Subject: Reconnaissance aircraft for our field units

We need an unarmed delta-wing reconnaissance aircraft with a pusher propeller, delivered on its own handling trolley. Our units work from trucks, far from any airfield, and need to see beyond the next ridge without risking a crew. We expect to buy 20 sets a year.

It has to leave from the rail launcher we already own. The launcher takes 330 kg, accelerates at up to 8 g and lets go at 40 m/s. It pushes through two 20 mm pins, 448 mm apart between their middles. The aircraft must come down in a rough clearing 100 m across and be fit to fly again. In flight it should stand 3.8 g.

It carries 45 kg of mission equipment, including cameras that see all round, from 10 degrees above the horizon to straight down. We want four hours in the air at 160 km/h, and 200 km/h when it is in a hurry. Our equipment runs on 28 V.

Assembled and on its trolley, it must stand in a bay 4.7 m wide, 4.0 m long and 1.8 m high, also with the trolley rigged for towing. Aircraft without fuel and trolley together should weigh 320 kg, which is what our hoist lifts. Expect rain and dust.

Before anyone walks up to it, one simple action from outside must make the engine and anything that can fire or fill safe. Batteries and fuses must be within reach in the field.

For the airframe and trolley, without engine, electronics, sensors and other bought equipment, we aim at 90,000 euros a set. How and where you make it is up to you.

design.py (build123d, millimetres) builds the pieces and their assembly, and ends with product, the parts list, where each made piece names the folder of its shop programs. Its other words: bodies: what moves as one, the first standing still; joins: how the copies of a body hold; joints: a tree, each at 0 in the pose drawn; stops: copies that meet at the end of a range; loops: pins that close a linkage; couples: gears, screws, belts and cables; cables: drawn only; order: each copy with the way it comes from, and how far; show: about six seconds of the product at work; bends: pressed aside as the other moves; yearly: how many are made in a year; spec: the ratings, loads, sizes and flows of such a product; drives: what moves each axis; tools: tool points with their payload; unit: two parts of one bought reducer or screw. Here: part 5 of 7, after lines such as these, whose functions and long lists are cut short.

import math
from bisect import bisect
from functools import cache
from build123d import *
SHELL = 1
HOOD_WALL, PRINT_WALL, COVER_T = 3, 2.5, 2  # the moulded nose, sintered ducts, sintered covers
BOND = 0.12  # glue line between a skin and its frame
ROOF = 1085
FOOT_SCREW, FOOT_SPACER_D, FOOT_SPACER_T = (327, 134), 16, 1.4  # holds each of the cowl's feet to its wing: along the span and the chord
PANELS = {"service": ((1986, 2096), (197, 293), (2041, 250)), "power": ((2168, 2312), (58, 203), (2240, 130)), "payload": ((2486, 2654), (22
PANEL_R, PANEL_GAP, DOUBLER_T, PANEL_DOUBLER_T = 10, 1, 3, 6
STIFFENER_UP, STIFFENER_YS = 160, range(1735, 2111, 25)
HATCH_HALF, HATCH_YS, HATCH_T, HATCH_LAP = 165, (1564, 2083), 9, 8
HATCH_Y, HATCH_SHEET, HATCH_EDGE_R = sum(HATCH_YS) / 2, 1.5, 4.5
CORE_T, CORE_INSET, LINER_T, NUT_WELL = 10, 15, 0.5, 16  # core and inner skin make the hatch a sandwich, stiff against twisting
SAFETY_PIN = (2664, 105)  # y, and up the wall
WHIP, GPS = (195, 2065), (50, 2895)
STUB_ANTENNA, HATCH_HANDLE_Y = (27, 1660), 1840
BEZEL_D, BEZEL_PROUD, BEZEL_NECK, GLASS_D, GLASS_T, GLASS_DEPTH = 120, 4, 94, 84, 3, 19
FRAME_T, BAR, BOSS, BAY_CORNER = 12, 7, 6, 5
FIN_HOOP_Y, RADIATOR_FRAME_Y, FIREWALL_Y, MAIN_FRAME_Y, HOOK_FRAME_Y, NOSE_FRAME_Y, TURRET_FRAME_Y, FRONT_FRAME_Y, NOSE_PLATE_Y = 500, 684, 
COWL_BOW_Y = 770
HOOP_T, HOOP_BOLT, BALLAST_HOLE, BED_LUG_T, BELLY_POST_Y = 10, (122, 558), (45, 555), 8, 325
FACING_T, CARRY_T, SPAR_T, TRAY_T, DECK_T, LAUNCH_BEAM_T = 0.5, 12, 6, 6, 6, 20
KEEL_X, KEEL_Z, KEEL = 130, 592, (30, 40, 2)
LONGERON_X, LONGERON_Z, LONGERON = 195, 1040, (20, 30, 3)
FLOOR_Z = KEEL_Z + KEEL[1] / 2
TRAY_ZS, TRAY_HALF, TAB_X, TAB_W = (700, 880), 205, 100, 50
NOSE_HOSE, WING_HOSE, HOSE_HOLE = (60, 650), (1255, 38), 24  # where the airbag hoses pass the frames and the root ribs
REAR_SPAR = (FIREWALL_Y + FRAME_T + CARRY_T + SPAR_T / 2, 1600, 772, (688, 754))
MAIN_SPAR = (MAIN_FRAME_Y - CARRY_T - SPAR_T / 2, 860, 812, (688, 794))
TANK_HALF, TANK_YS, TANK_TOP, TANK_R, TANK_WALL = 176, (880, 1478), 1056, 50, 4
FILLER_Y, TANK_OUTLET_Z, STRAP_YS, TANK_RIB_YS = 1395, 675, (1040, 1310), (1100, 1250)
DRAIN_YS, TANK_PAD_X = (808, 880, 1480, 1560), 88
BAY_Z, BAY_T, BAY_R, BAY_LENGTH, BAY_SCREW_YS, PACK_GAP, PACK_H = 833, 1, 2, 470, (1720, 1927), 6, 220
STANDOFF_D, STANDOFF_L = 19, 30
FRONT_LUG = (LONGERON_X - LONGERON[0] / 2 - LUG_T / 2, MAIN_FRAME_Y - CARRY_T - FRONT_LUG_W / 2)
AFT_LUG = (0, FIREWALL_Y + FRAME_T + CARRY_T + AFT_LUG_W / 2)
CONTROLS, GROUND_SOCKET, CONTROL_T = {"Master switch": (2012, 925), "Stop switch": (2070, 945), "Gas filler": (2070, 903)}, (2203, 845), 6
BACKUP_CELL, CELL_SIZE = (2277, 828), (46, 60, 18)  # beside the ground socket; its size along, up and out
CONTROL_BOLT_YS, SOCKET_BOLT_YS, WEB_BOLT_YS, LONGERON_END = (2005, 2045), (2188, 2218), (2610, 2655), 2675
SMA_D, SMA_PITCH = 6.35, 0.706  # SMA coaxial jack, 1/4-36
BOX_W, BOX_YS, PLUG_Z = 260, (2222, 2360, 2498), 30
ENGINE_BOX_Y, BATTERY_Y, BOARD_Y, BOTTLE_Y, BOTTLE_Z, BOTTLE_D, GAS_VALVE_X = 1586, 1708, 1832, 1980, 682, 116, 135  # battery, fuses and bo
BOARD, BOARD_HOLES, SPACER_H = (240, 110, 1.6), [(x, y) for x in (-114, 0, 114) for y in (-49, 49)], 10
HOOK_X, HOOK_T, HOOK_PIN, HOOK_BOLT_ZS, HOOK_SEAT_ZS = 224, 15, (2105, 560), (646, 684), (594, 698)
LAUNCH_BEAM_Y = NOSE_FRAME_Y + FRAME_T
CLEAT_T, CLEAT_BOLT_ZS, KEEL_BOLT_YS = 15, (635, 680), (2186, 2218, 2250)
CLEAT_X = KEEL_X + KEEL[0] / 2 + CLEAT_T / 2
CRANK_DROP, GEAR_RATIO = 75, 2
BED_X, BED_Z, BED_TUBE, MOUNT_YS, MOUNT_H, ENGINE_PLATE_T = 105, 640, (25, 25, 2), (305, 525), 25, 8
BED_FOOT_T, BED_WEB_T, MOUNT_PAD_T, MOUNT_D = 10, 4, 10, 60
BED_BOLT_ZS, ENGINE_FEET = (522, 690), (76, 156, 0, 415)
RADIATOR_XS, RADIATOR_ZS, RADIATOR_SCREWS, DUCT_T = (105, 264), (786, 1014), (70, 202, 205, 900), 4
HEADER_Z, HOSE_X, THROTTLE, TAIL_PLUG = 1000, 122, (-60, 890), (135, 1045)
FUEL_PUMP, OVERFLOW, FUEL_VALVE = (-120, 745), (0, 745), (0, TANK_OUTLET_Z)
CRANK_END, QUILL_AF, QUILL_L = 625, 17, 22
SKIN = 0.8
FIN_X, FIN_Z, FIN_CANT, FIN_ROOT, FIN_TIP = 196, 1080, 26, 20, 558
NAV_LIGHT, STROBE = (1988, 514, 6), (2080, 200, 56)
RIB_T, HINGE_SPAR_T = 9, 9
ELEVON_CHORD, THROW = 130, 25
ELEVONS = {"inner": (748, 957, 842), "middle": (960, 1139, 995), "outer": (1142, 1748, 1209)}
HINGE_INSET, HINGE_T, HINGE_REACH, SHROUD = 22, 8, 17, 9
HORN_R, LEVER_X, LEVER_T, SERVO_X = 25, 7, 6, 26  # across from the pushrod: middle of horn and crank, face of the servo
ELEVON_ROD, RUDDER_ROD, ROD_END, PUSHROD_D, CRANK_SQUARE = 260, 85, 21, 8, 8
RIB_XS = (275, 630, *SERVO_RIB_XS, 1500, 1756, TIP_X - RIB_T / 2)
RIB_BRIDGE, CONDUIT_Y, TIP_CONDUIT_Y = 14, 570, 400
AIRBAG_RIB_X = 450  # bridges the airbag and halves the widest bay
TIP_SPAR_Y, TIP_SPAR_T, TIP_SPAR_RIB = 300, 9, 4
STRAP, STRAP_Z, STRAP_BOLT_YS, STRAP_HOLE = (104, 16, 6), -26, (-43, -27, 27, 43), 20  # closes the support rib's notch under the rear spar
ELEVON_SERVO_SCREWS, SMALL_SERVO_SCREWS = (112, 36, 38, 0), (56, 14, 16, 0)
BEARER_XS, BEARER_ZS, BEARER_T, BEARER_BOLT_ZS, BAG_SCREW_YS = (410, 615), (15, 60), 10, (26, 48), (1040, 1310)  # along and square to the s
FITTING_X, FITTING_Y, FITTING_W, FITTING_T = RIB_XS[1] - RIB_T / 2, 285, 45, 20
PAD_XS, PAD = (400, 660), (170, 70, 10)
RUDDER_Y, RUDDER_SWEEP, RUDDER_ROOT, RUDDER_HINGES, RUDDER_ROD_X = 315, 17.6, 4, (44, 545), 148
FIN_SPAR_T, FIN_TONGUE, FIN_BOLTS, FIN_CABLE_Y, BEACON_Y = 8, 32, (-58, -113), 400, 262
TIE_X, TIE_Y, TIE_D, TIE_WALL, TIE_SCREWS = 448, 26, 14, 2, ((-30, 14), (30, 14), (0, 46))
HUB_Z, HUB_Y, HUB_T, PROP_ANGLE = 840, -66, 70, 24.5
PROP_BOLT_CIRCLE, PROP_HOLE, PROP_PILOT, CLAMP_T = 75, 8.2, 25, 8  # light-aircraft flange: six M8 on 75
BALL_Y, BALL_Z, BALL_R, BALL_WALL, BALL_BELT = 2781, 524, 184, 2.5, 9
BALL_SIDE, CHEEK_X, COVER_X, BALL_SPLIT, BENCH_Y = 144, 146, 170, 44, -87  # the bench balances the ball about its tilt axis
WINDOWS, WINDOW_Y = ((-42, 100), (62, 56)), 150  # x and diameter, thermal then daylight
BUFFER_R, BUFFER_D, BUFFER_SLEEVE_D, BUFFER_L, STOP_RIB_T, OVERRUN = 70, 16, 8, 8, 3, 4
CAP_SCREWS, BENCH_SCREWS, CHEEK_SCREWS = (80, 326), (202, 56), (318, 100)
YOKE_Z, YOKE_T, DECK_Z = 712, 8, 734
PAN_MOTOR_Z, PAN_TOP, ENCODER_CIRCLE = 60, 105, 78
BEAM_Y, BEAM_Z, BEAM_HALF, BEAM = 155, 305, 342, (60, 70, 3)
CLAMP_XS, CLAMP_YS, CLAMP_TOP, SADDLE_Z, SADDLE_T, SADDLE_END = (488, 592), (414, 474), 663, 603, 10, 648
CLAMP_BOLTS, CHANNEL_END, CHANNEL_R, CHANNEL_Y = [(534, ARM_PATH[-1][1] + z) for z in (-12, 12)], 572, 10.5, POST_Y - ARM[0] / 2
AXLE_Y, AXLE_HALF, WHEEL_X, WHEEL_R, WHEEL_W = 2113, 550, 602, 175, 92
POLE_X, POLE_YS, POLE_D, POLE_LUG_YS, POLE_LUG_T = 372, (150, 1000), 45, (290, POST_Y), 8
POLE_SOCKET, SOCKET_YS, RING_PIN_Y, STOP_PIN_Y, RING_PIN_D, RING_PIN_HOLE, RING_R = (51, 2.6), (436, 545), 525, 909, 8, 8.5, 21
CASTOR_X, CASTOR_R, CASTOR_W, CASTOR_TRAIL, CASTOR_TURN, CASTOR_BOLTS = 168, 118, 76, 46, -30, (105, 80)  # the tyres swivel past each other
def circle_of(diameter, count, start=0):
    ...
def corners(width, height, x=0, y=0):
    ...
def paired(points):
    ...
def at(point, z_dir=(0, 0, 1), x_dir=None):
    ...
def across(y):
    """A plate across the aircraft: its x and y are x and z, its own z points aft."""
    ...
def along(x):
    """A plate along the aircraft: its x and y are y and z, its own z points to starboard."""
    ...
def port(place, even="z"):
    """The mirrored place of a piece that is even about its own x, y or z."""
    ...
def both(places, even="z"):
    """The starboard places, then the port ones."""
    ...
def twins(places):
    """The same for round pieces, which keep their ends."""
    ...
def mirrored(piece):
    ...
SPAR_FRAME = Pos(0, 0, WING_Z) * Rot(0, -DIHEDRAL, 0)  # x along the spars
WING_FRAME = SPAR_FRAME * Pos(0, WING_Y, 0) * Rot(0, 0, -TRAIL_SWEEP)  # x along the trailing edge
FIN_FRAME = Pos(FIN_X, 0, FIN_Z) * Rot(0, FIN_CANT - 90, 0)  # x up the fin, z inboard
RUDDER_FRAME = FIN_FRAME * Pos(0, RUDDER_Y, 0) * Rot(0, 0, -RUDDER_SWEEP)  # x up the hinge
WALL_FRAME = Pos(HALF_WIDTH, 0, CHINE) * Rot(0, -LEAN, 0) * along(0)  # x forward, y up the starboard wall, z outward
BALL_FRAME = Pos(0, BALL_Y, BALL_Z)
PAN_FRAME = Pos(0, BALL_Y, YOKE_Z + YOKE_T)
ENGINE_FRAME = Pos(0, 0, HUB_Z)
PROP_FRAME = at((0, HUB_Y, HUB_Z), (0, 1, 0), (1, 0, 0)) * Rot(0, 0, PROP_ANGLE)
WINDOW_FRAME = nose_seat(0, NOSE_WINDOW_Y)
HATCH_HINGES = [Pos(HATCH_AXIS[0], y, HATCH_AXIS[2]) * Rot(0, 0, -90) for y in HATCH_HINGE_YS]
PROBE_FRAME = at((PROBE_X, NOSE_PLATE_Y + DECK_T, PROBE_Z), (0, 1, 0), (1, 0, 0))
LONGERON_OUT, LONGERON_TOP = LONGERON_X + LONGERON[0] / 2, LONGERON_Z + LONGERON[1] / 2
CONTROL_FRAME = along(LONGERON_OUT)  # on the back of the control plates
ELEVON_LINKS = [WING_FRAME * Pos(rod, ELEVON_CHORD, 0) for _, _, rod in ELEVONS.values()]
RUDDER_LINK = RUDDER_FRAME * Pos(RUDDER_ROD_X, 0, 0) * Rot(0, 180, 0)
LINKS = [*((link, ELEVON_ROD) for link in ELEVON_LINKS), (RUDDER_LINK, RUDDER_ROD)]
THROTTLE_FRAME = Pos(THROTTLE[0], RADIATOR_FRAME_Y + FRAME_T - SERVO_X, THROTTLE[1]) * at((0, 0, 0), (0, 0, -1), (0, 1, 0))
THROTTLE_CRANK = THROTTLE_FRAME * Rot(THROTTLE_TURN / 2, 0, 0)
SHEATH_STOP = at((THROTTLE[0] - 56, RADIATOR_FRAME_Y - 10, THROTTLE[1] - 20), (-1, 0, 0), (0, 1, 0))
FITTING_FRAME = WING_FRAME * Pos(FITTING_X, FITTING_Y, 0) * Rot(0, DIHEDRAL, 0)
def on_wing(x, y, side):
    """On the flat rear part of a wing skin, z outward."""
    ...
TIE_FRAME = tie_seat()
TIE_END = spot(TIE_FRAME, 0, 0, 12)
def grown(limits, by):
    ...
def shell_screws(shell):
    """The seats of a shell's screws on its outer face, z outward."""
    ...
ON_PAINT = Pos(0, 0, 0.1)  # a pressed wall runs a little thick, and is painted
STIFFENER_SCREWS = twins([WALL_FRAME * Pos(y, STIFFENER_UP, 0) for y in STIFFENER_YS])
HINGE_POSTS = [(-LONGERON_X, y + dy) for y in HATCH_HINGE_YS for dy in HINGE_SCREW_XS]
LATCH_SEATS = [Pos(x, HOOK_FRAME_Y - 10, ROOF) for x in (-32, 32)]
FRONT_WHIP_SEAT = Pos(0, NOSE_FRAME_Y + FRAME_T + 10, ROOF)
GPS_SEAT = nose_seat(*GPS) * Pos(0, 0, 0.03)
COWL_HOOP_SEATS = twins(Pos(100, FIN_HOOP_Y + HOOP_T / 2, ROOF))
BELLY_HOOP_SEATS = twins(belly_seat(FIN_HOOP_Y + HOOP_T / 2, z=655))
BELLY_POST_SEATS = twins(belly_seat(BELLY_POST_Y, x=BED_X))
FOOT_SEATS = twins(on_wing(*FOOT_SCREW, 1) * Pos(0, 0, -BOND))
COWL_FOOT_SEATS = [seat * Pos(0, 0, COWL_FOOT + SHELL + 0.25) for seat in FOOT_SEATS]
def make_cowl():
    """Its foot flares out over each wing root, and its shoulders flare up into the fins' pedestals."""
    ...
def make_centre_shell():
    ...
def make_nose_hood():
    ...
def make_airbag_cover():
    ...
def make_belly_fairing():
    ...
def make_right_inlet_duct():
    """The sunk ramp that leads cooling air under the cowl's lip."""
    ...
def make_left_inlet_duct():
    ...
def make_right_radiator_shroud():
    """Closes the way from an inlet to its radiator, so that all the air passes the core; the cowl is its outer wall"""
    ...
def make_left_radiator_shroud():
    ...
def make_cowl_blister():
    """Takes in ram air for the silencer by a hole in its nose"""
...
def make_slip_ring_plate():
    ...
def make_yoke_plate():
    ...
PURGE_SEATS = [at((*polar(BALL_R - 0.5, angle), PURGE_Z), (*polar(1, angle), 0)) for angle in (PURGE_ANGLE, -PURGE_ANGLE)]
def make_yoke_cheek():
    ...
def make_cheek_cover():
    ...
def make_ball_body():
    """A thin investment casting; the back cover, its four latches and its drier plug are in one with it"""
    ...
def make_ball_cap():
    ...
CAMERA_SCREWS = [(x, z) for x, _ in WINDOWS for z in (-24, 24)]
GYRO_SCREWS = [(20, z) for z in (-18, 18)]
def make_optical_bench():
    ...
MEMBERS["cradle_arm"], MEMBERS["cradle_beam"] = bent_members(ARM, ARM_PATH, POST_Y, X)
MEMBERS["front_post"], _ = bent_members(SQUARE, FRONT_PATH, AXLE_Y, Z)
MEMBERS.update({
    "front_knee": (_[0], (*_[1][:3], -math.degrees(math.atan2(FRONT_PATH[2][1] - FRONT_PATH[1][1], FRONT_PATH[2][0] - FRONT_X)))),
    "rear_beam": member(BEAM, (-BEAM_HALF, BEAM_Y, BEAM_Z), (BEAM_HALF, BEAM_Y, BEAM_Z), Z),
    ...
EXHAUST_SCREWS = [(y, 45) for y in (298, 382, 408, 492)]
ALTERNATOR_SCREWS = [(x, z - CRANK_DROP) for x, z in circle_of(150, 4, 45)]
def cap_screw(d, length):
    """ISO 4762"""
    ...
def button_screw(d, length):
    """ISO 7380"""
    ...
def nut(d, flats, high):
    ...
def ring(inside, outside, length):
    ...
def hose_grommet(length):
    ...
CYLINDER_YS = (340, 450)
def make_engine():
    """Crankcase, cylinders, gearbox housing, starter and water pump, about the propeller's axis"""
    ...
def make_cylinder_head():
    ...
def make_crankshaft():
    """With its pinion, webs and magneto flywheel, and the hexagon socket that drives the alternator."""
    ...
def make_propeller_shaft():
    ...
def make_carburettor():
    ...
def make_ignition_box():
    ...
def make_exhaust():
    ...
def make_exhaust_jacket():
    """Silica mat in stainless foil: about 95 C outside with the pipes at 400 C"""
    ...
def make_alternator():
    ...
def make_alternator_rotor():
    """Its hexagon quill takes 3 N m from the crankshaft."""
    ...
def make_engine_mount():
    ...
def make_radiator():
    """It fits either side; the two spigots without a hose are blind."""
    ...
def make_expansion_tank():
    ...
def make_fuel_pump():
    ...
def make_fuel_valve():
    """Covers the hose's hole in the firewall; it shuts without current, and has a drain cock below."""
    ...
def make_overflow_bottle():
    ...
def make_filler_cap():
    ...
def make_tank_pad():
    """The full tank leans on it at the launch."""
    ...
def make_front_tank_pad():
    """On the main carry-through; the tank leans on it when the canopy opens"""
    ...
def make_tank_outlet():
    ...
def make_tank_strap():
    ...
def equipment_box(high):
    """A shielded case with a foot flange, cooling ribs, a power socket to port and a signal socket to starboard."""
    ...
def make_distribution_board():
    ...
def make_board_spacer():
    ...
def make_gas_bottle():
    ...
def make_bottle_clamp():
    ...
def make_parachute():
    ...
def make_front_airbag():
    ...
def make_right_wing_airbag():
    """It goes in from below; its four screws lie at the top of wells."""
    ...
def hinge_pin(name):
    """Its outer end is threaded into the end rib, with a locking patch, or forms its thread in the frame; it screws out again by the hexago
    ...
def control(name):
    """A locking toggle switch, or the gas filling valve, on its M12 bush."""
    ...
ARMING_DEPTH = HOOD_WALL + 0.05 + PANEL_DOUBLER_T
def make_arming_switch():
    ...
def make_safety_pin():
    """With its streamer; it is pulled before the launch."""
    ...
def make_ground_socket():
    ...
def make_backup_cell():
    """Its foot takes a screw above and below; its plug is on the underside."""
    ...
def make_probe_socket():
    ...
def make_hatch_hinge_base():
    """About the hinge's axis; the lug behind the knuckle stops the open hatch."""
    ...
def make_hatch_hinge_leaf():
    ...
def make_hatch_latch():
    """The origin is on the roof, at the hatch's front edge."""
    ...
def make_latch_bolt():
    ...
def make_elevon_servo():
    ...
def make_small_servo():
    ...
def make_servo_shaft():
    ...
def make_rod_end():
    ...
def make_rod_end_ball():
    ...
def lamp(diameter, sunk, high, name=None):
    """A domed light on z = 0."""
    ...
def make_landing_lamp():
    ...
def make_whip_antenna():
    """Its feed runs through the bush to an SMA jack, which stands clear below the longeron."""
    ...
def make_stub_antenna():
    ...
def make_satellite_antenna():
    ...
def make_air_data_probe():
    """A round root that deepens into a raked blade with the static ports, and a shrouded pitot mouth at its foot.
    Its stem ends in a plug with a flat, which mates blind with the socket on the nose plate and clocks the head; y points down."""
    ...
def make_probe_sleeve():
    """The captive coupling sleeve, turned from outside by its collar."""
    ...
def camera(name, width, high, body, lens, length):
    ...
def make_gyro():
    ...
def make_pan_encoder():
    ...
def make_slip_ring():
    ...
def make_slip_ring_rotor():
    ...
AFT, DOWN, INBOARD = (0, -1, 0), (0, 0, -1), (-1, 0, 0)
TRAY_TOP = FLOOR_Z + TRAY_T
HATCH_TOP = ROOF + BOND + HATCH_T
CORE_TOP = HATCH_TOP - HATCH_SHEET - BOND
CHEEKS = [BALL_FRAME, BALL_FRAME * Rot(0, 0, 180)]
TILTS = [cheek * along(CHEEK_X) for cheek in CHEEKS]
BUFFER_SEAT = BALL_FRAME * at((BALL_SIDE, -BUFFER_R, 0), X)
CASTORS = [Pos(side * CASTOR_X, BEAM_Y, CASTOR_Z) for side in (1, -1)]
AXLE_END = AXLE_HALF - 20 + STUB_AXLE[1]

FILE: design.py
RING_PIN_SEAT, STOP_PIN_SEAT = at((POLE_X + POLE_SOCKET[0] / 2, RING_PIN_Y, BEAM_Z), X, Y), at((POLE_X, STOP_PIN_Y, BEAM_Z + POLE_D / 2), Z, Y)

# The ring in the ring pin's eye, a second ring in that one, and the stop pin's ring; two spare clips hang in the second
PULL_RINGS = [RING_PIN_SEAT * Pos(0, 0.8 - RING_R, 8), RING_PIN_SEAT * Pos(0, 4.9 - 3 * RING_R, 8) * Rot(0, 90, 0), STOP_PIN_SEAT * Pos(0, 0, 7.2 + RING_R) * Rot(90, 0, 0)]
SPRING_CLIPS = [PULL_RINGS[1] * Rot(0, 0, turn) * Pos(0, -RING_R - 2.7, 0) * Rot(0, 90, 0) for turn in (-14, 14)]
SERVOS = [link * Pos(0, length, 0) for link, length in LINKS]
SMALL_SERVOS = [*both(SERVOS[3]), THROTTLE_FRAME]
EYES = [link * Pos(0, y, HORN_R) for link, length in LINKS for y in (0, length)]
HINGES = [*(WING_FRAME * Pos(x, ELEVON_CHORD, 0) * along(0) for x, _ in ELEVON_HINGES), *(RUDDER_FRAME * along(x) for x in RUDDER_HINGES)]
HINGE_PINS = [*(WING_FRAME * at((x - inward * (HINGE_INSET - 0.5), ELEVON_CHORD, 0), (inward, 0, 0)) for x, inward in ELEVON_HINGES),
              *(RUDDER_FRAME * at((x, 0, 0), (inward, 0, 0)) for x, inward in RUDDER_PINS)]
# Equipment boxes: y, floor, height, grams
BOXES = {"Battery": (BATTERY_Y, TRAY_TOP, 150, 9500), "Engine interface": (ENGINE_BOX_Y, TRAY_TOP, 60, 1600),
         **{name: (y, z + TRAY_T, high, grams) for z, row in zip(TRAY_ZS, (
             (("Flight computer", 120, 3800), ("Inertial unit", 120, 4200), ("Data link", 120, 4500)),
             (("Transponder", 70, 2200), ("Recovery controller", 90, 2600), ("Payload interface", 130, 4800)))) for y, (name, high, grams) in zip(BOX_YS, row)}}


def facing(points, y, outward):
    return [at((x, y, z), outward) for x, z in points]


def lying(points, z, outward=Z, frame=Location()):
    return [frame * at((x, y, z), outward) for x, y in points]


def beside(ys, x, z, outward):
    return [at((x, y, z), outward) for y in ys]


LONGERON_IN = LONGERON_OUT - LONGERON[0]
STANDOFFS = [*twins(beside(BAY_SCREW_YS, LONGERON_IN, LONGERON_Z, INBOARD)), *lying(HINGE_POSTS, LONGERON_TOP)]
BEHIND_HINGE_SPAR = at((HINGE_REACH + HINGE_SPAR_T, 0, 0), X, Z)
ARMING_FRAME = WALL_FRAME * Pos(*SAFETY_PIN, -ARMING_DEPTH)
# Standard, diameter, length, seats
SCREWS = {
    "Cowl screw": (7380, 4, 12, [seat * ON_PAINT for seat in shell_screws("cowl") + COWL_HOOP_SEATS + COWL_FOOT_SEATS]),
    "Hood screw": (7380, 4, 12, shell_screws("hood")),
    "Belly screw": (7380, 4, 12, [seat * ON_PAINT for seat in shell_screws("belly") + BELLY_HOOP_SEATS + BELLY_POST_SEATS]),
    "Airbag cover screw": (7380, 4, 12, [seat * ON_PAINT for seat in shell_screws("airbag cover")]),
    "Stiffener screw": (7380, 3, 6, STIFFENER_SCREWS),
    "Panel screw": (7380, 5, 10, [WALL_FRAME * Pos(*panel[2], 1) for panel in PANELS.values()]),
    "Roof screw": (7380, 4, 12, [seat * Pos(0, 0, 3) for seat in LATCH_SEATS]),
    "Hinge screw": (7380, 5, 12, lying(HINGE_POSTS, ROOF + 3)),
    "Hinge post screw": (4762, 5, 40, lying(HINGE_POSTS, LONGERON_TOP - LONGERON[1], DOWN)),
    "Bay post screw": (4762, 5, 30, twins(beside(BAY_SCREW_YS, LONGERON_OUT, LONGERON_Z, X))),
    "Bay screw": (7380, 5, 10, twins(beside(BAY_SCREW_YS, BAY_HALF - BAY_T, LONGERON_Z, INBOARD))),
    "Control plate screw": (4762, 5, 25, beside(CONTROL_BOLT_YS + SOCKET_BOLT_YS, LONGERON_IN, LONGERON_Z, INBOARD)),
    "Socket screw": (4762, 3, 8, lying(flange_screws(GROUND_SOCKET_D, *GROUND_SOCKET), -3, DOWN, CONTROL_FRAME) + lying(flange_screws(PROBE_SOCKET_D), -DECK_T - 3, DOWN, PROBE_FRAME)
                     + lying(flange_screws(CELL_SIZE[1] + 2, *BACKUP_CELL), CONTROL_T + 3, Z, CONTROL_FRAME)),
    "Web bolt": (7380, 5, 40, twins(beside(WEB_BOLT_YS, WEB_X + RIB_T / 2, LONGERON_Z, X))),
    "Lug bolt": (4762, 8, 30, facing(FRONT_LUG_BOLTS, MAIN_FRAME_Y, Y) + facing(AFT_LUG_BOLTS, FIREWALL_Y + FRAME_T, AFT)),
    "Lug cross bolt": (4762, 10, 40, twins(beside([FRONT_LUG[1]], LONGERON_OUT, LONGERON_Z, X))),
    "Cleat bolt": (4762, 8, 35, facing(CLEAT_BOLTS, LAUNCH_BEAM_Y, AFT)),
    "Keel bolt": (4762, 8, 45, twins(beside(KEEL_BOLT_YS, KEEL_X - KEEL[0] / 2, KEEL_Z, INBOARD))),
    "Hoop bolt": (4762, 8, 20, facing(paired([HOOP_BOLT]), FIN_HOOP_Y, AFT)),
    "Bearer bolt": (4762, 6, 20, twins([SPAR_FRAME * seat for y, outward in zip(grown(BEARER_YS, SPAR_T), (AFT, Y))
                                        for seat in facing([(x, z) for x in BEARER_XS for z in BEARER_BOLT_ZS], y, outward)])),
    "Arm screw": (4762, 4, 12, twins([hinge * BEHIND_HINGE_SPAR * Pos(0, 0, DOUBLER_T) for hinge in HINGES])),
    "Fin cover screw": (7380, 3, 8, twins([RUDDER_FRAME * seat * Pos(0, 0, COVER_T) for seat in FIN_COVER_SEATS])),
    "Purge screw": (7380, 5, 10, [cheek * seat for cheek in CHEEKS for seat in PURGE_SEATS]),
    "Hatch screw": (7380, 4, 10, lying(HATCH_SCREWS + HANDLE_SCREWS, HATCH_TOP + 3)),
    "Box screw": (4762, 4, 12, [seat for y, z, _, _ in BOXES.values() for seat in lying(box_screws(y), z + BOX_FOOT)]),
    "Board screw": (4762, 3, 6, lying(BOARD_POSTS, TRAY_TOP + SPACER_H + BOARD[2])),
    "Bottle screw": (4762, 4, 8, lying(CLAMP_SCREWS, TRAY_TOP + 3)),
    "Front airbag screw": (4762, 4, 16, lying(FRONT_BAG_SCREWS, TRAY_ZS[0] + TRAY_T)),
    "Hook bolt": (4762, 8, 35, facing(HOOK_BOLTS, LAUNCH_BEAM_Y + LAUNCH_BEAM_T, Y)),
    "Nose camera screw": (4762, 4, 12, facing(NOSE_CAMERA_SCREWS, NOSE_PLATE_Y, AFT)),
    "Bed bolt": (4762, 10, 35, facing(BED_BOLTS, BED_END, AFT)),
    "Engine bolt": (4762, 10, 25, lying(corners(*ENGINE_FEET), ENGINE_PLATE_Z, DOWN)),
    "Exhaust bolt": (4762, 8, 20, [ENGINE_FRAME * at((83, y, z), X) for y, z in EXHAUST_SCREWS]),
    "Alternator screw": (4762, 6, 20, [ENGINE_FRAME * seat for seat in facing(ALTERNATOR_SCREWS, CRANK_END + 8, Y)]),
    "Firewall screw": (4762, 5, 25, facing(FIREWALL_SCREWS, FIREWALL_Y - FACING_T - 3, AFT)),
    "Radiator screw": (4762, 5, 20, facing(paired(corners(*RADIATOR_SCREWS)) + HEADER_SCREWS, RADIATOR_FRAME_Y, AFT)),
    "Throttle screw": (7380, 4, 20, facing(THROTTLE_SCREWS, RADIATOR_FRAME_Y, AFT)),
    "Propeller bolt": (4762, 8, 160, lying(circle_of(PROP_BOLT_CIRCLE, 6, 15), -CLAMP_T, DOWN, PROP_FRAME)),
    "Root bolt": (4762, 12, 20, [seat for spar, side in ((REAR_SPAR, 1), (MAIN_SPAR, -1)) for seat in facing(ROOT_BOLTS[spar], spar[0] + side * SPAR_T / 2, (0, side, 0))]),
    "Elevon servo screw": (4762, 5, 20, twins([servo * at((SERVO_X - RIB_T, y, z), INBOARD) for servo in SERVOS[:3] for y, z in corners(*ELEVON_SERVO_SCREWS)])),
    "Rudder servo screw": (7380, 4, 20, twins([SERVOS[3] * at((SERVO_X - RIB_T, y, z), INBOARD) for y, z in corners(*SMALL_SERVO_SCREWS)])),
    "Crank screw": (7380, 5, 10, [servo * at((LEVER_X - LEVER_T / 2, 0, 0), INBOARD) for servo in (*both(SERVOS), THROTTLE_FRAME)]),
    "Rod end bolt": (4762, 5, 14, twins([eye * at((-4, 0, 0), INBOARD) for eye in EYES])),
    "Fitting bolt": (4762, 6, 20, twins([WING_FRAME * at((RIB_XS[1] + RIB_T / 2, FITTING_Y, z), X) for z in (-11, 11)])),
    "Strap bolt": (4762, 6, 16, twins([WING_FRAME * at((STRAP_X + STRAP[2] / 2, STRAP_Y + y, STRAP_Z), X) for y in STRAP_BOLT_YS])),
    "Wing airbag screw": (4762, 5, 20, twins(lying(WING_BAG_SCREWS, BAG_SEAT_Z, DOWN, WING_FRAME))),
    "Servo hatch screw": (7380, 4, 12, twins([WING_FRAME * seat * Pos(0, 0, COVER_T + 0.02) for seat in SERVO_HATCH_SEATS])),
    "Lamp screw": (4762, 5, 20, [WING_FRAME * at((RIB_XS[6] - RIB_T / 2, y, z), INBOARD) for y, z in LAMP_SCREWS]),
    "Fin bolt": (4762, 8, 20, facing(FIN_BOLT_POINTS, FIN_HOOP_Y - FIN_SPAR_T, AFT)),
    "Tie screw": (7380, 3, 8, twins(lying(TIE_SCREWS, 3, Z, TIE_FRAME))),
    "Deck screw": (4762, 5, 12, lying(circle_of(137, 6), 26, Z, PAN_FRAME)),
    "Pan cap screw": (4762, 4, 30, lying(circle_of(112, 6, 30), PAN_TOP, Z, PAN_FRAME)),
    "Bearing clamp screw": (4762, 3, 12, lying(circle_of(32, 3), PAN_TOP + 4.5, Z, PAN_FRAME)),
    "Encoder screw": (4762, 3, 16, lying(circle_of(ENCODER_CIRCLE, 3), PAN_TOP + 11, Z, PAN_FRAME)),
    "Slip ring screw": (4762, 3, 6, lying(circle_of(35, 3, 60), PAN_TOP + 14, Z, PAN_FRAME)),
    "Yoke screw": (4762, 5, 16, lying(circle_of(72, 6, 30), -YOKE_T, DOWN, PAN_FRAME)),
    "Cheek screw": (4762, 5, 16, lying(corners(*CHEEK_SCREWS), 0, Z, PAN_FRAME)),
    "Cover screw": (7380, 3, 10, [seat for tilt in TILTS for seat in lying(circle_of(88, 6), COVER_X - CHEEK_X + 5, Z, tilt)]),
    "Trunnion screw": (7380, 4, 8, [seat for tilt in TILTS for seat in lying(circle_of(54, 4, 45), BALL_SIDE - BALL_BELT - CHEEK_X, DOWN, tilt)]),
    "Buffer screw": (7380, 5, 16, [BUFFER_SEAT * Pos(0, 0, BUFFER_L)]),
    "Bench screw": (4762, 4, 12, [BALL_FRAME * seat for seat in facing(corners(*BENCH_SCREWS), BENCH_Y + 4, Y)]),
    "Camera screw": (4762, 4, 12, [BALL_FRAME * seat for seat in facing(CAMERA_SCREWS, BENCH_Y, AFT)]),
    "Gyro screw": (4762, 4, 12, [BALL_FRAME * seat for seat in facing(GYRO_SCREWS, BENCH_Y + 4, Y)]),
    "Ball cap screw": (4762, 4, 16, [BALL_FRAME * seat for seat in facing(corners(*CAP_SCREWS), BALL_SPLIT + 9, Y)]),
    "Castor bolt": (7380, 10, 16, [seat for castor in CASTORS for seat in lying(corners(*CASTOR_BOLTS), -6, DOWN, castor)]),
    "Clamp bolt": (4762, 6, 65, twins(facing(CLAMP_BOLTS, CLAMP_YS[0], AFT))),
    "Axle bolt": (4762, 10, 20, twins(at((AXLE_END + 4, AXLE_Y, WHEEL_R), X))),
}
# Washers under heads that are heavily loaded or undone often: name, inside, outside, thickness
WASHERS = {"Root bolt": ("Root washer", 13, 24, 2.5), "Fin bolt": ("Fin washer", 8.4, 24, 2), "Fitting bolt": ("Fitting washer", 6.4, 18, 1.6),
           "Web bolt": ("Web washer", 5.3, 15, 1.2)}
WHIP_SEAT = Pos(*WHIP, LONGERON_TOP + 12)
ANCHORS = [*(seat * Pos(0, 0, -(HOOD_WALL if shell == "hood" else SHELL) - 0.05) for shell in ("cowl", "hood", "belly", "airbag cover") for seat in shell_screws(shell)),
           *(seat * Pos(0, 0, -SHELL - 0.05) for seat in LATCH_SEATS), SHEATH_STOP]
WING_ANCHORS = twins([seat * Pos(0, 0, -SKIN - BOND) for seat in (*(WING_FRAME * seat for seat in SERVO_HATCH_SEATS), FOOT_SEATS[0])])


def each(piece, places):
    return [place * piece for place in places]


def screws(name):
    standard, diameter, length, seats = SCREWS[name]
    lift = Pos(0, 0, WASHERS[name][3] if name in WASHERS else 0)
    return each((cap_screw if standard == 4762 else button_screw)(diameter, length), [seat * lift for seat in seats])


def washers(name):
    return each(ring(*WASHERS[name][1:]), SCREWS[name][3])


def sleeves(name, inside, outside, length):
    return each(ring(inside, outside - 0.05, -length), SCREWS[name][3])


def frame_at(y, thickness=FRAME_T):
    return across(y + thickness / 2)


if __name__ == "__main__":
    PORT_WING, PORT_FIN = port(WING_FRAME, "x"), port(FIN_FRAME, "x")
    IN_WALL = {name: WALL_FRAME * Pos(0, 0, -wall_at(name) / 2) for name in PANELS}
    BEHIND_PANEL = {name: WALL_FRAME * Pos(0, 0, -wall_at(name) - 0.05 - PANEL_DOUBLER_T / 2) for name in PANELS}
    BEHIND_WALL = WALL_FRAME * Pos(0, 0, -SHELL - 0.05 - DOUBLER_T / 2)
    assembly = Compound(children=[
        Location() * make_cowl(),  # Cowl-1
        Location() * make_centre_shell(),  # Centre shell-1
        Location() * make_nose_hood(),  # Nose hood-1
        Location() * make_airbag_cover(),  # Airbag cover-1
        Location() * make_belly_fairing(),  # Belly fairing-1
        Location() * make_cowl_blister(),  # Cowl blister-1
        Location() * make_window_bezel(),  # Window bezel-1
        Location() * make_probe_boot(),  # Probe boot-1
        Location() * make_fuel_tank(),  # Fuel tank-1
        WALL_FRAME * make_right_inlet_duct(),  # Right inlet duct-1
        Location() * make_right_radiator_shroud(),  # Right radiator shroud-1
        Location() * make_left_radiator_shroud(),  # Left radiator shroud-1
        port(WALL_FRAME, "x") * make_left_inlet_duct(),  # Left inlet duct-1
        IN_WALL["service"] * make_service_panel(),  # Service panel-1
        BEHIND_PANEL["service"] * make_service_doubler(),  # Service doubler-1
        IN_WALL["power"] * make_power_panel(),  # Power panel-1
        BEHIND_PANEL["power"] * make_power_doubler(),  # Power doubler-1
        IN_WALL["payload"] * make_payload_panel(),  # Payload panel-1
        BEHIND_PANEL["payload"] * make_payload_doubler(),  # Payload doubler-1
        WALL_FRAME * Pos(0, 0, COVER_T / 2) * make_panel_rim(),  # Panel rim-1
        *each(make_panel_washer(), [WALL_FRAME * Pos(*panel[2], 0.5) for panel in PANELS.values()]),  # Panel washer
        *each(make_wall_stiffener(), both(BEHIND_WALL * Pos(0, STIFFENER_UP, 0))),  # Wall stiffener
        *each(make_anchor_block(), ANCHORS + WING_ANCHORS),  # Anchor block
        *each(ring(4.3, FOOT_SPACER_D, FOOT_SPACER_T), FOOT_SEATS),  # Cowl spacer
        WINDOW_FRAME * Pos(0, 0, -GLASS_DEPTH) * ring(0, GLASS_D, GLASS_T),  # Nose window-1
        PROBE_FRAME * make_air_data_probe(),  # Air data probe-1
        PROBE_FRAME * make_probe_sleeve(),  # Probe sleeve-1
        PROBE_FRAME * make_probe_socket(),  # Probe socket-1
        ARMING_FRAME * make_arming_switch(),  # Arming switch-1
        ARMING_FRAME * make_safety_pin(),  # Safety pin-1
        CONTROL_FRAME * Pos(0, 0, CONTROL_T / 2) * make_control_plate(),  # Control plate-1
        CONTROL_FRAME * Pos(0, 0, CONTROL_T / 2) * make_socket_plate(),  # Socket plate-1
        CONTROL_FRAME * Pos(*CONTROLS["Master switch"]) * control("Master switch"),  # Master switch-1
        CONTROL_FRAME * Pos(*CONTROLS["Stop switch"]) * control("Stop switch"),  # Stop switch-1
        CONTROL_FRAME * Pos(*CONTROLS["Gas filler"]) * control("Gas filler"),  # Gas filler-1
        CONTROL_FRAME * Pos(*GROUND_SOCKET) * make_ground_socket(),  # Ground socket-1
        CONTROL_FRAME * Pos(*BACKUP_CELL, CONTROL_T) * make_backup_cell(),  # Backup cell-1
        Pos(0, NOSE_PLATE_Y + DECK_T, NOSE_CAMERA_SCREWS[0][1]) * camera("Nose camera", 50, 50, 75, 40, 115),  # Nose camera-1
        Pos(0, 0, HATCH_TOP) * make_parachute_hatch(),  # Parachute hatch-1
        Pos(0, 0, CORE_TOP - CORE_T / 2) * make_hatch_core(),  # Hatch core-1
        Pos(0, 0, CORE_TOP - CORE_T - LINER_T / 2) * make_hatch_inner_skin(),  # Hatch inner skin-1
        Pos(0, HATCH_HANDLE_Y, HATCH_TOP) * make_hatch_handle(),  # Hatch handle-1
        Pos(*STUB_ANTENNA, HATCH_TOP) * make_stub_antenna(),  # Stub antenna-1
        *each(nut(4, 7, 3.2), lying(HATCH_SCREWS + HANDLE_SCREWS, HATCH_TOP - HATCH_SHEET, DOWN)),  # Hatch nut
        at((*STUB_ANTENNA, HATCH_TOP - HATCH_SHEET), DOWN) * nut(SMA_D, 10, 3),  # Stub nut-1
        *each(make_hatch_hinge_base(), HATCH_HINGES),  # Hatch hinge base
        *each(make_hatch_hinge_leaf(), HATCH_HINGES),  # Hatch hinge leaf
        *each(ring(5, STANDOFF_D, STANDOFF_L), STANDOFFS),  # Standoff
        *each(make_antenna_block(), [WHIP_SEAT, FRONT_WHIP_SEAT * Pos(0, 0, -HOOD_WALL - 0.05)]),  # Antenna block
        Pos(0, HATCH_YS[1], ROOF) * make_hatch_latch(),  # Hatch latch-1
        Pos(0, HATCH_YS[1], ROOF) * make_latch_bolt(),  # Latch bolt-1
        *each(make_whip_antenna(), [WHIP_SEAT, FRONT_WHIP_SEAT]),  # Whip antenna
        GPS_SEAT * make_satellite_antenna(),  # Satellite antenna-1
        GPS_SEAT * at((0, 0, -HOOD_WALL - 0.08), DOWN) * nut(8, 13, 6.8),  # Antenna nut-1
        frame_at(FIN_HOOP_Y, HOOP_T) * make_fin_hoop(),  # Fin hoop-1
        frame_at(RADIATOR_FRAME_Y) * make_radiator_frame(),  # Radiator frame-1
        frame_at(FIREWALL_Y) * make_firewall(),  # Firewall-1
        frame_at(MAIN_FRAME_Y) * make_main_frame(),  # Main frame-1
        frame_at(HOOK_FRAME_Y) * make_hook_frame(),  # Hook frame-1
        frame_at(NOSE_FRAME_Y) * make_nose_frame(),  # Nose frame-1
        frame_at(TURRET_FRAME_Y) * make_turret_frame(),  # Turret frame-1
        frame_at(FRONT_FRAME_Y) * make_front_frame(),  # Front frame-1
        frame_at(FIREWALL_Y, -FACING_T) * make_firewall_facing(),  # Firewall facing-1
        frame_at(FIREWALL_Y + FRAME_T, CARRY_T) * make_rear_carry_through(),  # Rear carry through-1
        frame_at(MAIN_FRAME_Y, -CARRY_T) * make_main_carry_through(),  # Main carry through-1
        frame_at(NOSE_PLATE_Y, DECK_T) * make_nose_plate(),  # Nose plate-1
        *each(make_keel(), both(MEMBERS["keel"][0], "y")),  # Keel
        *each(make_longeron(), both(MEMBERS["longeron"][0], "y")),  # Longeron
        *each(make_bed_rail(), both(MEMBERS["bed_rail"][0], "x")),  # Bed rail
        *each(make_bed_web(), both(along(BED_X))),  # Bed web
        MEMBERS["bed_tie"][0] * make_bed_tie(),  # Bed tie-1
        Pos(0, 0, FLOOR_Z + TRAY_T / 2) * make_floor_tray(),  # Floor tray-1
        *each(make_avionics_tray(), [Pos(0, 0, z + TRAY_T / 2) for z in TRAY_ZS]),  # Avionics tray
        frame_at(COWL_BOW_Y) * make_cowl_bow(),  # Cowl bow-1
        frame_at(LAUNCH_BEAM_Y, LAUNCH_BEAM_T) * make_launch_beam(),  # Launch beam-1
        *each(make_keel_cleat(), both(along(CLEAT_X))),  # Keel cleat
        *each(make_nose_web(), both(along(WEB_X))),  # Nose web
        *each(make_bay_end(), [across(y) for y in grown(BAY_YS, -RIB_T / 2)]),  # Bay end
        Pos(0, 0, BAY_Z + BAY_T + RIB_T / 2) * make_bay_floor(),  # Bay floor-1
        *each(make_tank_pad(), [Pos(x, 0, 0) for x in (TANK_PAD_X, -TANK_PAD_X)]),  # Tank pad
        Location() * make_front_tank_pad(),  # Front tank pad-1
        *each(ring(0, 29.8, 44), facing(paired([TAIL_PLUG]), RADIATOR_FRAME_Y - 16, Y)),  # Tail plug
        Pos(0, BALL_Y, DECK_Z + DECK_T / 2) * make_turret_deck(),  # Turret deck-1
        Pos(0, BAY_YS[0], BAY_Z) * make_parachute_bay(),  # Parachute bay-1
        Pos(0, 0, BAY_FLOOR_TOP) * make_parachute(),  # Parachute-1
        *each(make_front_riser_lug(), both(Pos(*FRONT_LUG) * along(0))),  # Front riser lug
        Pos(*AFT_LUG) * along(0) * make_aft_riser_lug(),  # Aft riser lug-1
        *each(make_launch_hook(), both(along(HOOK_X))),  # Launch hook
        Pos(0, FILLER_Y, ROOF - 5) * make_filler_cap(),  # Filler cap-1
        Pos(0, FILLER_Y, ROOF - 17) * ring(26, 42.4, 12),  # Filler seal-1
        Pos(0, FILLER_Y, ROOF - SHELL - 19) * ring(58.5, 84, 19),  # Filler collar-1
        at((0, TANK_YS[0], TANK_OUTLET_Z), AFT) * make_tank_outlet(),  # Tank outlet-1
        at((0, TANK_YS[0], TANK_OUTLET_Z), Y) * ring(8, 15.2, 8),  # Tank grommet-1
        *each(make_tank_strap(), [across(y) for y in STRAP_YS]),  # Tank strap
        Pos(0, *BOXES["Battery"][:2]) * equipment_box(BOXES["Battery"][2]),  # Battery-1
        Pos(0, *BOXES["Engine interface"][:2]) * equipment_box(BOXES["Engine interface"][2]),  # Engine interface-1
        Pos(0, *BOXES["Flight computer"][:2]) * equipment_box(BOXES["Flight computer"][2]),  # Flight computer-1
        Pos(0, *BOXES["Inertial unit"][:2]) * equipment_box(BOXES["Inertial unit"][2]),  # Inertial unit-1
        Pos(0, *BOXES["Data link"][:2]) * equipment_box(BOXES["Data link"][2]),  # Data link-1
        Pos(0, *BOXES["Transponder"][:2]) * equipment_box(BOXES["Transponder"][2]),  # Transponder-1

        Pos(0, *BOXES["Recovery controller"][:2]) * equipment_box(BOXES["Recovery controller"][2]),  # Recovery controller-1
        Pos(0, *BOXES["Payload interface"][:2]) * equipment_box(BOXES["Payload interface"][2]),  # Payload interface-1
        Pos(0, BOARD_Y, TRAY_TOP + SPACER_H) * make_distribution_board(),  # Distribution board-1
        *each(make_board_spacer(), lying(BOARD_POSTS, TRAY_TOP)),  # Board spacer
        Pos(0, BOTTLE_Y, BOTTLE_Z) * along(0) * make_gas_bottle(),  # Gas bottle-1
        *each(make_bottle_clamp(), [Pos(x, BOTTLE_Y, BOTTLE_Z) * along(0) for x, _ in CLAMP_SCREWS[::2]]),  # Bottle clamp
        Pos(0, 0, TRAY_ZS[0]) * make_front_airbag(),  # Front airbag-1
        *each(make_bed_foot(), both(Pos(BED_X, 0, 0) * frame_at(BED_END, BED_FOOT_T))),  # Bed foot
        *each(make_bed_lug(), both(frame_at(FIN_HOOP_Y + HOOP_T, BED_LUG_T))),  # Bed lug
        *each(make_belly_post(), both(along(BED_X))),  # Belly post
        *each(make_mount_pad(), lying(MOUNTS, BED_TOP + MOUNT_PAD_T / 2)),  # Mount pad
        *each(make_engine_mount(), lying(MOUNTS, BED_TOP + MOUNT_PAD_T)),  # Engine mount
        Pos(0, 0, ENGINE_PLATE_Z + ENGINE_PLATE_T / 2) * make_engine_plate(),  # Engine plate-1
        *each(nut(10, 16, 8.4), lying(MOUNTS, ENGINE_PLATE_Z + ENGINE_PLATE_T)),  # Mount nut
        ENGINE_FRAME * make_engine(),  # Engine-1
        ENGINE_FRAME * make_cylinder_head(),  # Cylinder head-1
        ENGINE_FRAME * make_exhaust(),  # Exhaust-1
        ENGINE_FRAME * make_exhaust_jacket(),  # Exhaust jacket-1
        ENGINE_FRAME * make_alternator(),  # Alternator-1
        Pos(0, 0, HUB_Z - CRANK_DROP) * make_alternator_rotor(),  # Alternator rotor-1
        Pos(0, 0, HUB_Z - CRANK_DROP) * make_crankshaft(),  # Crankshaft-1
        PROP_FRAME * make_propeller_shaft(),  # Propeller shaft-1
        *each(make_carburettor(), [ENGINE_FRAME * Pos(-75, y, -15) for y in CYLINDER_YS]),  # Carburettor
        *each(make_ignition_box(), [ENGINE_FRAME * Pos(x, 508, 20) for x in (32, -32)]),  # Ignition box
        *each(make_radiator(), both(Pos(0, RADIATOR_FRAME_Y + FRAME_T, RADIATOR_SCREWS[3]))),  # Radiator
        Pos(0, RADIATOR_FRAME_Y + FRAME_T, HEADER_Z) * make_expansion_tank(),  # Expansion tank-1
        Pos(FUEL_PUMP[0], FIREWALL_Y - FACING_T, FUEL_PUMP[1]) * make_fuel_pump(),  # Fuel pump-1
        Pos(FUEL_VALVE[0], FIREWALL_Y - FACING_T, FUEL_VALVE[1]) * make_fuel_valve(),  # Fuel valve-1
        Pos(OVERFLOW[0], FIREWALL_Y - FACING_T, OVERFLOW[1]) * make_overflow_bottle(),  # Overflow bottle-1
        PROP_FRAME * Pos(0, 0, HUB_T / 2) * make_rear_propeller_half(),  # Rear propeller half-1
        PROP_FRAME * Pos(0, 0, 1.5 * HUB_T) * Rot(0, 0, 90) * make_front_propeller_half(),  # Front propeller half-1
        PROP_FRAME * Pos(0, 0, -CLAMP_T / 2) * make_propeller_plate(),  # Propeller plate-1
        WING_FRAME * make_right_inner_top_skin(),  # Right inner top skin-1
        WING_FRAME * make_right_inner_bottom_skin(),  # Right inner bottom skin-1
        WING_FRAME * make_right_outer_top_skin(),  # Right outer top skin-1
        WING_FRAME * make_right_outer_bottom_skin(),  # Right outer bottom skin-1
        WING_FRAME * make_right_airbag_lid(),  # Right airbag lid-1
        WING_FRAME * make_right_front_tip(),  # Right front tip-1
        WING_FRAME * make_right_rear_tip(),  # Right rear tip-1
        FIN_FRAME * make_right_fin_inner_skin(),  # Right fin inner skin-1
        FIN_FRAME * make_right_fin_outer_skin(),  # Right fin outer skin-1
        FIN_FRAME * SHOE_TURN.inverse() * make_right_fin_shoe(),  # Right fin shoe-1
        RUDDER_FRAME * make_right_servo_cover(),  # Right servo cover-1
        RUDDER_FRAME * make_right_fin_plate(),  # Right fin plate-1
        port(RUDDER_FRAME, "x") * make_left_fin_plate(),  # Left fin plate-1
        TIE_FRAME * make_right_tie_plate(),  # Right tie plate-1
        PORT_WING * make_left_inner_top_skin(),  # Left inner top skin-1
        PORT_WING * make_left_inner_bottom_skin(),  # Left inner bottom skin-1
        PORT_WING * make_left_outer_top_skin(),  # Left outer top skin-1
        PORT_WING * make_left_outer_bottom_skin(),  # Left outer bottom skin-1
        PORT_WING * make_left_airbag_lid(),  # Left airbag lid-1
        PORT_WING * make_left_front_tip(),  # Left front tip-1
        PORT_WING * make_left_rear_tip(),  # Left rear tip-1
        PORT_FIN * make_left_fin_inner_skin(),  # Left fin inner skin-1
        PORT_FIN * make_left_fin_outer_skin(),  # Left fin outer skin-1
        port(FIN_FRAME * SHOE_TURN.inverse(), "x") * make_left_fin_shoe(),  # Left fin shoe-1
        port(RUDDER_FRAME, "x") * make_left_servo_cover(),  # Left servo cover-1
        port(TIE_FRAME, "x") * make_left_tie_plate(),  # Left tie plate-1
        WING_FRAME * make_right_wing_airbag(),  # Right wing airbag-1
        PORT_WING * mirrored(make_right_wing_airbag()),  # Left wing airbag-1
        WING_FRAME * make_right_inner_servo_hatch(),  # Right inner servo hatch-1
        port(WING_FRAME, "x") * make_left_inner_servo_hatch(),  # Left inner servo hatch-1
        WING_FRAME * make_right_outer_servo_hatch(),  # Right outer servo hatch-1
        port(WING_FRAME, "x") * make_left_outer_servo_hatch(),  # Left outer servo hatch-1
        *screws("Servo hatch screw"),  # Servo hatch screw
        WING_FRAME * make_landing_light_lens(),  # Landing light lens-1
        WING_FRAME * Pos(RIB_XS[6] + RIB_T / 2, 0, 0) * make_landing_lamp(),  # Landing lamp-1
        SPAR_FRAME * across(MAIN_SPAR[0]) * make_right_main_spar(),  # Right main spar-1
        SPAR_FRAME * across(REAR_SPAR[0]) * make_right_rear_spar(),  # Right rear spar-1
        port(SPAR_FRAME * across(MAIN_SPAR[0]), "x") * make_left_main_spar(),  # Left main spar-1
        port(SPAR_FRAME * across(REAR_SPAR[0]), "x") * make_left_rear_spar(),  # Left rear spar-1
        *each(make_wing_hinge_spar(), both(WING_FRAME * across(RIB_START - HINGE_SPAR_T / 2))),  # Wing hinge spar
        *each(make_root_rib(), both(WING_FRAME * along(RIB_XS[0]))),  # Root rib
        *each(hose_grommet(RIB_T), twins(WING_FRAME * at((RIB_XS[0] - RIB_T / 2, *WING_HOSE), INBOARD))),  # Rib grommet
        at((NOSE_HOSE[0], HOOK_FRAME_Y, NOSE_HOSE[1]), AFT) * hose_grommet(2 * FRAME_T),  # Frame grommet-1
        *each(make_airbag_rib(), both(WING_FRAME * along(AIRBAG_RIB_X))),  # Airbag rib
        *each(make_tip_spar(), both(WING_FRAME * across(TIP_SPAR_Y))),  # Tip spar
        *each(make_rib_strap(), both(WING_FRAME * Pos(0, STRAP_Y, STRAP_Z) * along(STRAP_X))),  # Rib strap
        *screws("Strap bolt"),  # Strap bolt
        *each(make_airbag_bearer(), both([SPAR_FRAME * along(x) for x in BEARER_XS])),  # Airbag bearer
        *each(make_support_rib(), both(WING_FRAME * along(RIB_XS[1]))),  # Support rib
        *each(make_inner_servo_rib(), both(WING_FRAME * along(RIB_XS[2]))),  # Inner servo rib
        *each(make_middle_servo_rib(), both(WING_FRAME * along(RIB_XS[3]))),  # Middle servo rib
        *each(make_outer_servo_rib(), both(WING_FRAME * along(RIB_XS[4]))),  # Outer servo rib
        *each(make_outer_rib(), both(WING_FRAME * along(RIB_XS[5]))),  # Outer rib
        *each(make_lamp_rib(), both(WING_FRAME * along(RIB_XS[6]))),  # Lamp rib
        *each(make_tip_rib(), both(WING_FRAME * along(RIB_XS[7]))),  # Tip rib
        *each(make_inner_elevon(), both(ELEVON_HINGE)),  # Inner elevon
        *each(make_middle_elevon(), both(ELEVON_HINGE)),  # Middle elevon
        *each(make_outer_elevon(), both(ELEVON_HINGE)),  # Outer elevon
        *each(make_elevon_rib(), both([ELEVON_HINGE * along(x) for _, x in ELEVON_RIBS])),  # Elevon rib
        *each(make_elevon_end_rib(), both([ELEVON_HINGE * along(x) for x in ELEVON_END_XS])),  # Elevon end rib
        *each(make_linkage_blister(), both([on_wing(rod, ELEVON_CHORD + 26, 1) for _, _, rod in ELEVONS.values()], "x")),  # Linkage blister
        *each(make_rub_pad(), both([on_wing(x, 70, -1) * Pos(0, 0, PAD[2] / 2) for x in PAD_XS])),  # Rub pad
        *each(make_support_fitting(), both(FITTING_FRAME * across(0))),  # Support fitting
        *each(ring(0, 29.8, 44), twins(WING_FRAME * Pos(0, CONDUIT_Y, 8) * along(RIB_XS[0] - 22))),  # Wing plug
        *each(lamp(30, 15, 16), twins(WING_FRAME * at(NAV_LIGHT, Y))),  # Position light
        *each(lamp(14, 6, 16), twins(WING_FRAME * Pos(STROBE))),  # Strobe
        *each(make_rudder_port_skin(), both(RUDDER_FRAME)),  # Rudder port skin
        *each(make_rudder_starboard_skin(), both(RUDDER_FRAME)),  # Rudder starboard skin
        *each(make_lower_rudder_frame(), both(RUDDER_FRAME)),  # Lower rudder frame
        *each(make_upper_rudder_frame(), both(RUDDER_FRAME)),  # Upper rudder frame
        *each(make_fin_spar(), both(FIN_FRAME * across(FIN_HOOP_Y - FIN_SPAR_T / 2))),  # Fin spar
        *each(make_fin_hinge_spar(), both(RUDDER_FRAME * across(HINGE_REACH + HINGE_SPAR_T / 2))),  # Fin hinge spar
        *each(make_fin_servo_rib(), both(RUDDER_FRAME * along(RUDDER_ROD_X - SERVO_X + RIB_T / 2))),  # Fin servo rib
        *each(make_fin_tip_rib(), both(FIN_FRAME * along(FIN_TIP - RIB_T / 2))),  # Fin tip rib
        *each(lamp(26, 0, 32, "Beacon"), twins(FIN_FRAME * at((FIN_TIP, BEACON_Y, 0), X))),  # Beacon
        *each(nut(8, 13, 6.8), twins(FIN_FRAME * at((FIN_TIP - RIB_T, BEACON_Y, 0), INBOARD, Y))),  # Beacon nut
        *each(make_tie_backing(), both(TIE_FRAME * Pos(0, 0, -SKIN - 0.62 - DOUBLER_T / 2))),  # Tie backing
        at((-TIE_LENGTH / 2, *TIE_END[1:]), X, Y) * make_tie_rod(),  # Tie rod-1
        *each(ring(0, 4, 20), twins(at((TIE_END[0] - 14, TIE_END[1] - 10, TIE_END[2]), Y))),  # Tie pin
        *each(make_hinge_arm(), both(HINGES[:-2])),  # Hinge arm
        *each(make_rudder_arm(), both(HINGES[-2:])),  # Rudder arm
        *each(make_hinge_backing(), both([hinge * BEHIND_HINGE_SPAR * Pos(0, 0, DOUBLER_T / 2) for hinge in HINGES])),  # Hinge backing
        *each(ring(3, 10, 4), twins([RUDDER_FRAME * seat * Pos(0, 0, -SKIN - BOND - 4) for seat in FIN_COVER_SEATS])),  # Cover nut
        *each(ring(PIN_HOLE, 7, HINGE_T), [hinge * Pos(0, 0, -HINGE_T / 2) for hinge in both(HINGES)]),  # Hinge bush
        *each(hinge_pin("Hinge pin"), twins(HINGE_PINS[:-2])),  # Hinge pin
        *each(hinge_pin("Rudder pin"), twins(HINGE_PINS[-2:])),  # Rudder pin
        *each(make_horn(), both([link * along(LEVER_X) for link, _ in LINKS])),  # Horn
        *each(make_servo_crank(), [*both([servo * along(LEVER_X) for servo in SERVOS]), THROTTLE_CRANK * along(LEVER_X)]),  # Servo crank
        *each(make_elevon_servo(), both(SERVOS[:3])),  # Elevon servo
        *each(make_servo_shaft(), both(SERVOS[:3])),  # Elevon servo shaft
        *each(make_small_servo(), SMALL_SERVOS),  # Small servo
        *each(make_servo_shaft(), [*SMALL_SERVOS[:2], THROTTLE_CRANK]),  # Small servo shaft
        *each(make_elevon_pushrod(), twins([link * at((0, ROD_END, HORN_R), Y) for link in ELEVON_LINKS])),  # Elevon pushrod
        *each(make_rudder_pushrod(), twins(RUDDER_LINK * at((0, ROD_END, HORN_R), Y))),  # Rudder pushrod
        *each(nut(5, 8, 4.7), twins([eye * at((0, side * ROD_END, 0), (0, -side, 0), Z) for eye, side in zip(EYES, (1, -1) * len(LINKS))])),  # Rod nut
        *each(make_rod_end(), both([eye * along(0) * Rot(0, 0, 180 * k) for k, eye in enumerate(EYES)])),  # Rod end
        *each(make_rod_end_ball(), both([eye * along(0) for eye in EYES])),  # Rod end ball
        PAN_FRAME * make_pan_housing(),  # Pan housing-1
        PAN_FRAME * make_pan_cap(),  # Pan cap-1
        PAN_FRAME * make_pan_shaft(),  # Pan shaft-1
        PAN_FRAME * Pos(0, 0, 14) * ring(50, 64, 16),  # Lower pan bearing inner-1
        PAN_FRAME * Pos(0, 0, 14) * ring(64.05, 80, 16),  # Lower pan bearing outer-1
        PAN_FRAME * Pos(0, 0, PAN_TOP - 15) * ring(40, 54, 15),  # Upper pan bearing inner-1
        PAN_FRAME * Pos(0, 0, PAN_TOP - 15) * ring(54.05, 68, 15),  # Upper pan bearing outer-1
        PAN_FRAME * Pos(0, 0, PAN_MOTOR_Z) * ring(72, 99.95, 20),  # Pan stator-1
        PAN_FRAME * Pos(0, 0, PAN_MOTOR_Z) * ring(45, 71, 20),  # Pan rotor-1
        PAN_FRAME * make_bearing_clamp(),  # Bearing clamp-1
        PAN_FRAME * Pos(0, 0, PAN_TOP + 3) * ring(39, 60, 4),  # Pan encoder ring-1
        PAN_FRAME * Pos(0, 0, PAN_TOP) * make_pan_encoder(),  # Pan encoder-1
        PAN_FRAME * Pos(0, 0, PAN_TOP + 9.5) * make_slip_ring_plate(),  # Slip ring plate-1
        PAN_FRAME * Pos(0, 0, PAN_TOP + 11) * make_slip_ring(),  # Slip ring-1
        PAN_FRAME * Pos(0, 0, PAN_TOP + 11) * make_slip_ring_rotor(),  # Slip ring rotor-1
        PAN_FRAME * Pos(0, 0, -YOKE_T / 2) * make_yoke_plate(),  # Yoke plate-1
        *each(make_yoke_cheek(), CHEEKS),  # Yoke cheek
        *each(make_cheek_cover(), CHEEKS),  # Cheek cover
        *each(make_tilt_housing(), TILTS),  # Tilt housing
        *each(make_trunnion(), TILTS),  # Trunnion
        *each(ring(25, 28.8, 7), TILTS),  # Tilt bearing inner
        *each(ring(29.2, 37, 7), TILTS),  # Tilt bearing outer
        TILTS[0] * Pos(0, 0, 10) * ring(52, 75.95, 8),  # Tilt stator-1
        TILTS[0] * Pos(0, 0, 10) * ring(22, 51, 7),  # Tilt rotor-1
        TILTS[1] * Pos(0, 0, 10) * ring(52, 75.95, 6),  # Tilt encoder-1
        TILTS[1] * Pos(0, 0, 10) * ring(22, 51, 6),  # Tilt encoder ring-1
        BALL_FRAME * make_ball_body(),  # Ball body-1
        BALL_FRAME * make_ball_cap(),  # Ball cap-1
        BUFFER_SEAT * ring(BUFFER_SLEEVE_D, BUFFER_D, BUFFER_L),  # Tilt buffer-1
        BUFFER_SEAT * ring(5.3, BUFFER_SLEEVE_D, BUFFER_L),  # Tilt buffer sleeve-1
        BALL_FRAME * frame_at(BENCH_Y, 4) * make_optical_bench(),  # Optical bench-1
        BALL_FRAME * Pos(WINDOWS[0][0], BENCH_Y + 4, 0) * camera("Thermal camera", 96, 96, 150, 84, 215),  # Thermal camera-1
        BALL_FRAME * Pos(WINDOWS[1][0], BENCH_Y + 4, 0) * camera("Daylight camera", 60, 70, 150, 46, 228),  # Daylight camera-1
        BALL_FRAME * Pos(GYRO_SCREWS[0][0], BENCH_Y, 0) * make_gyro(),  # Gyro-1
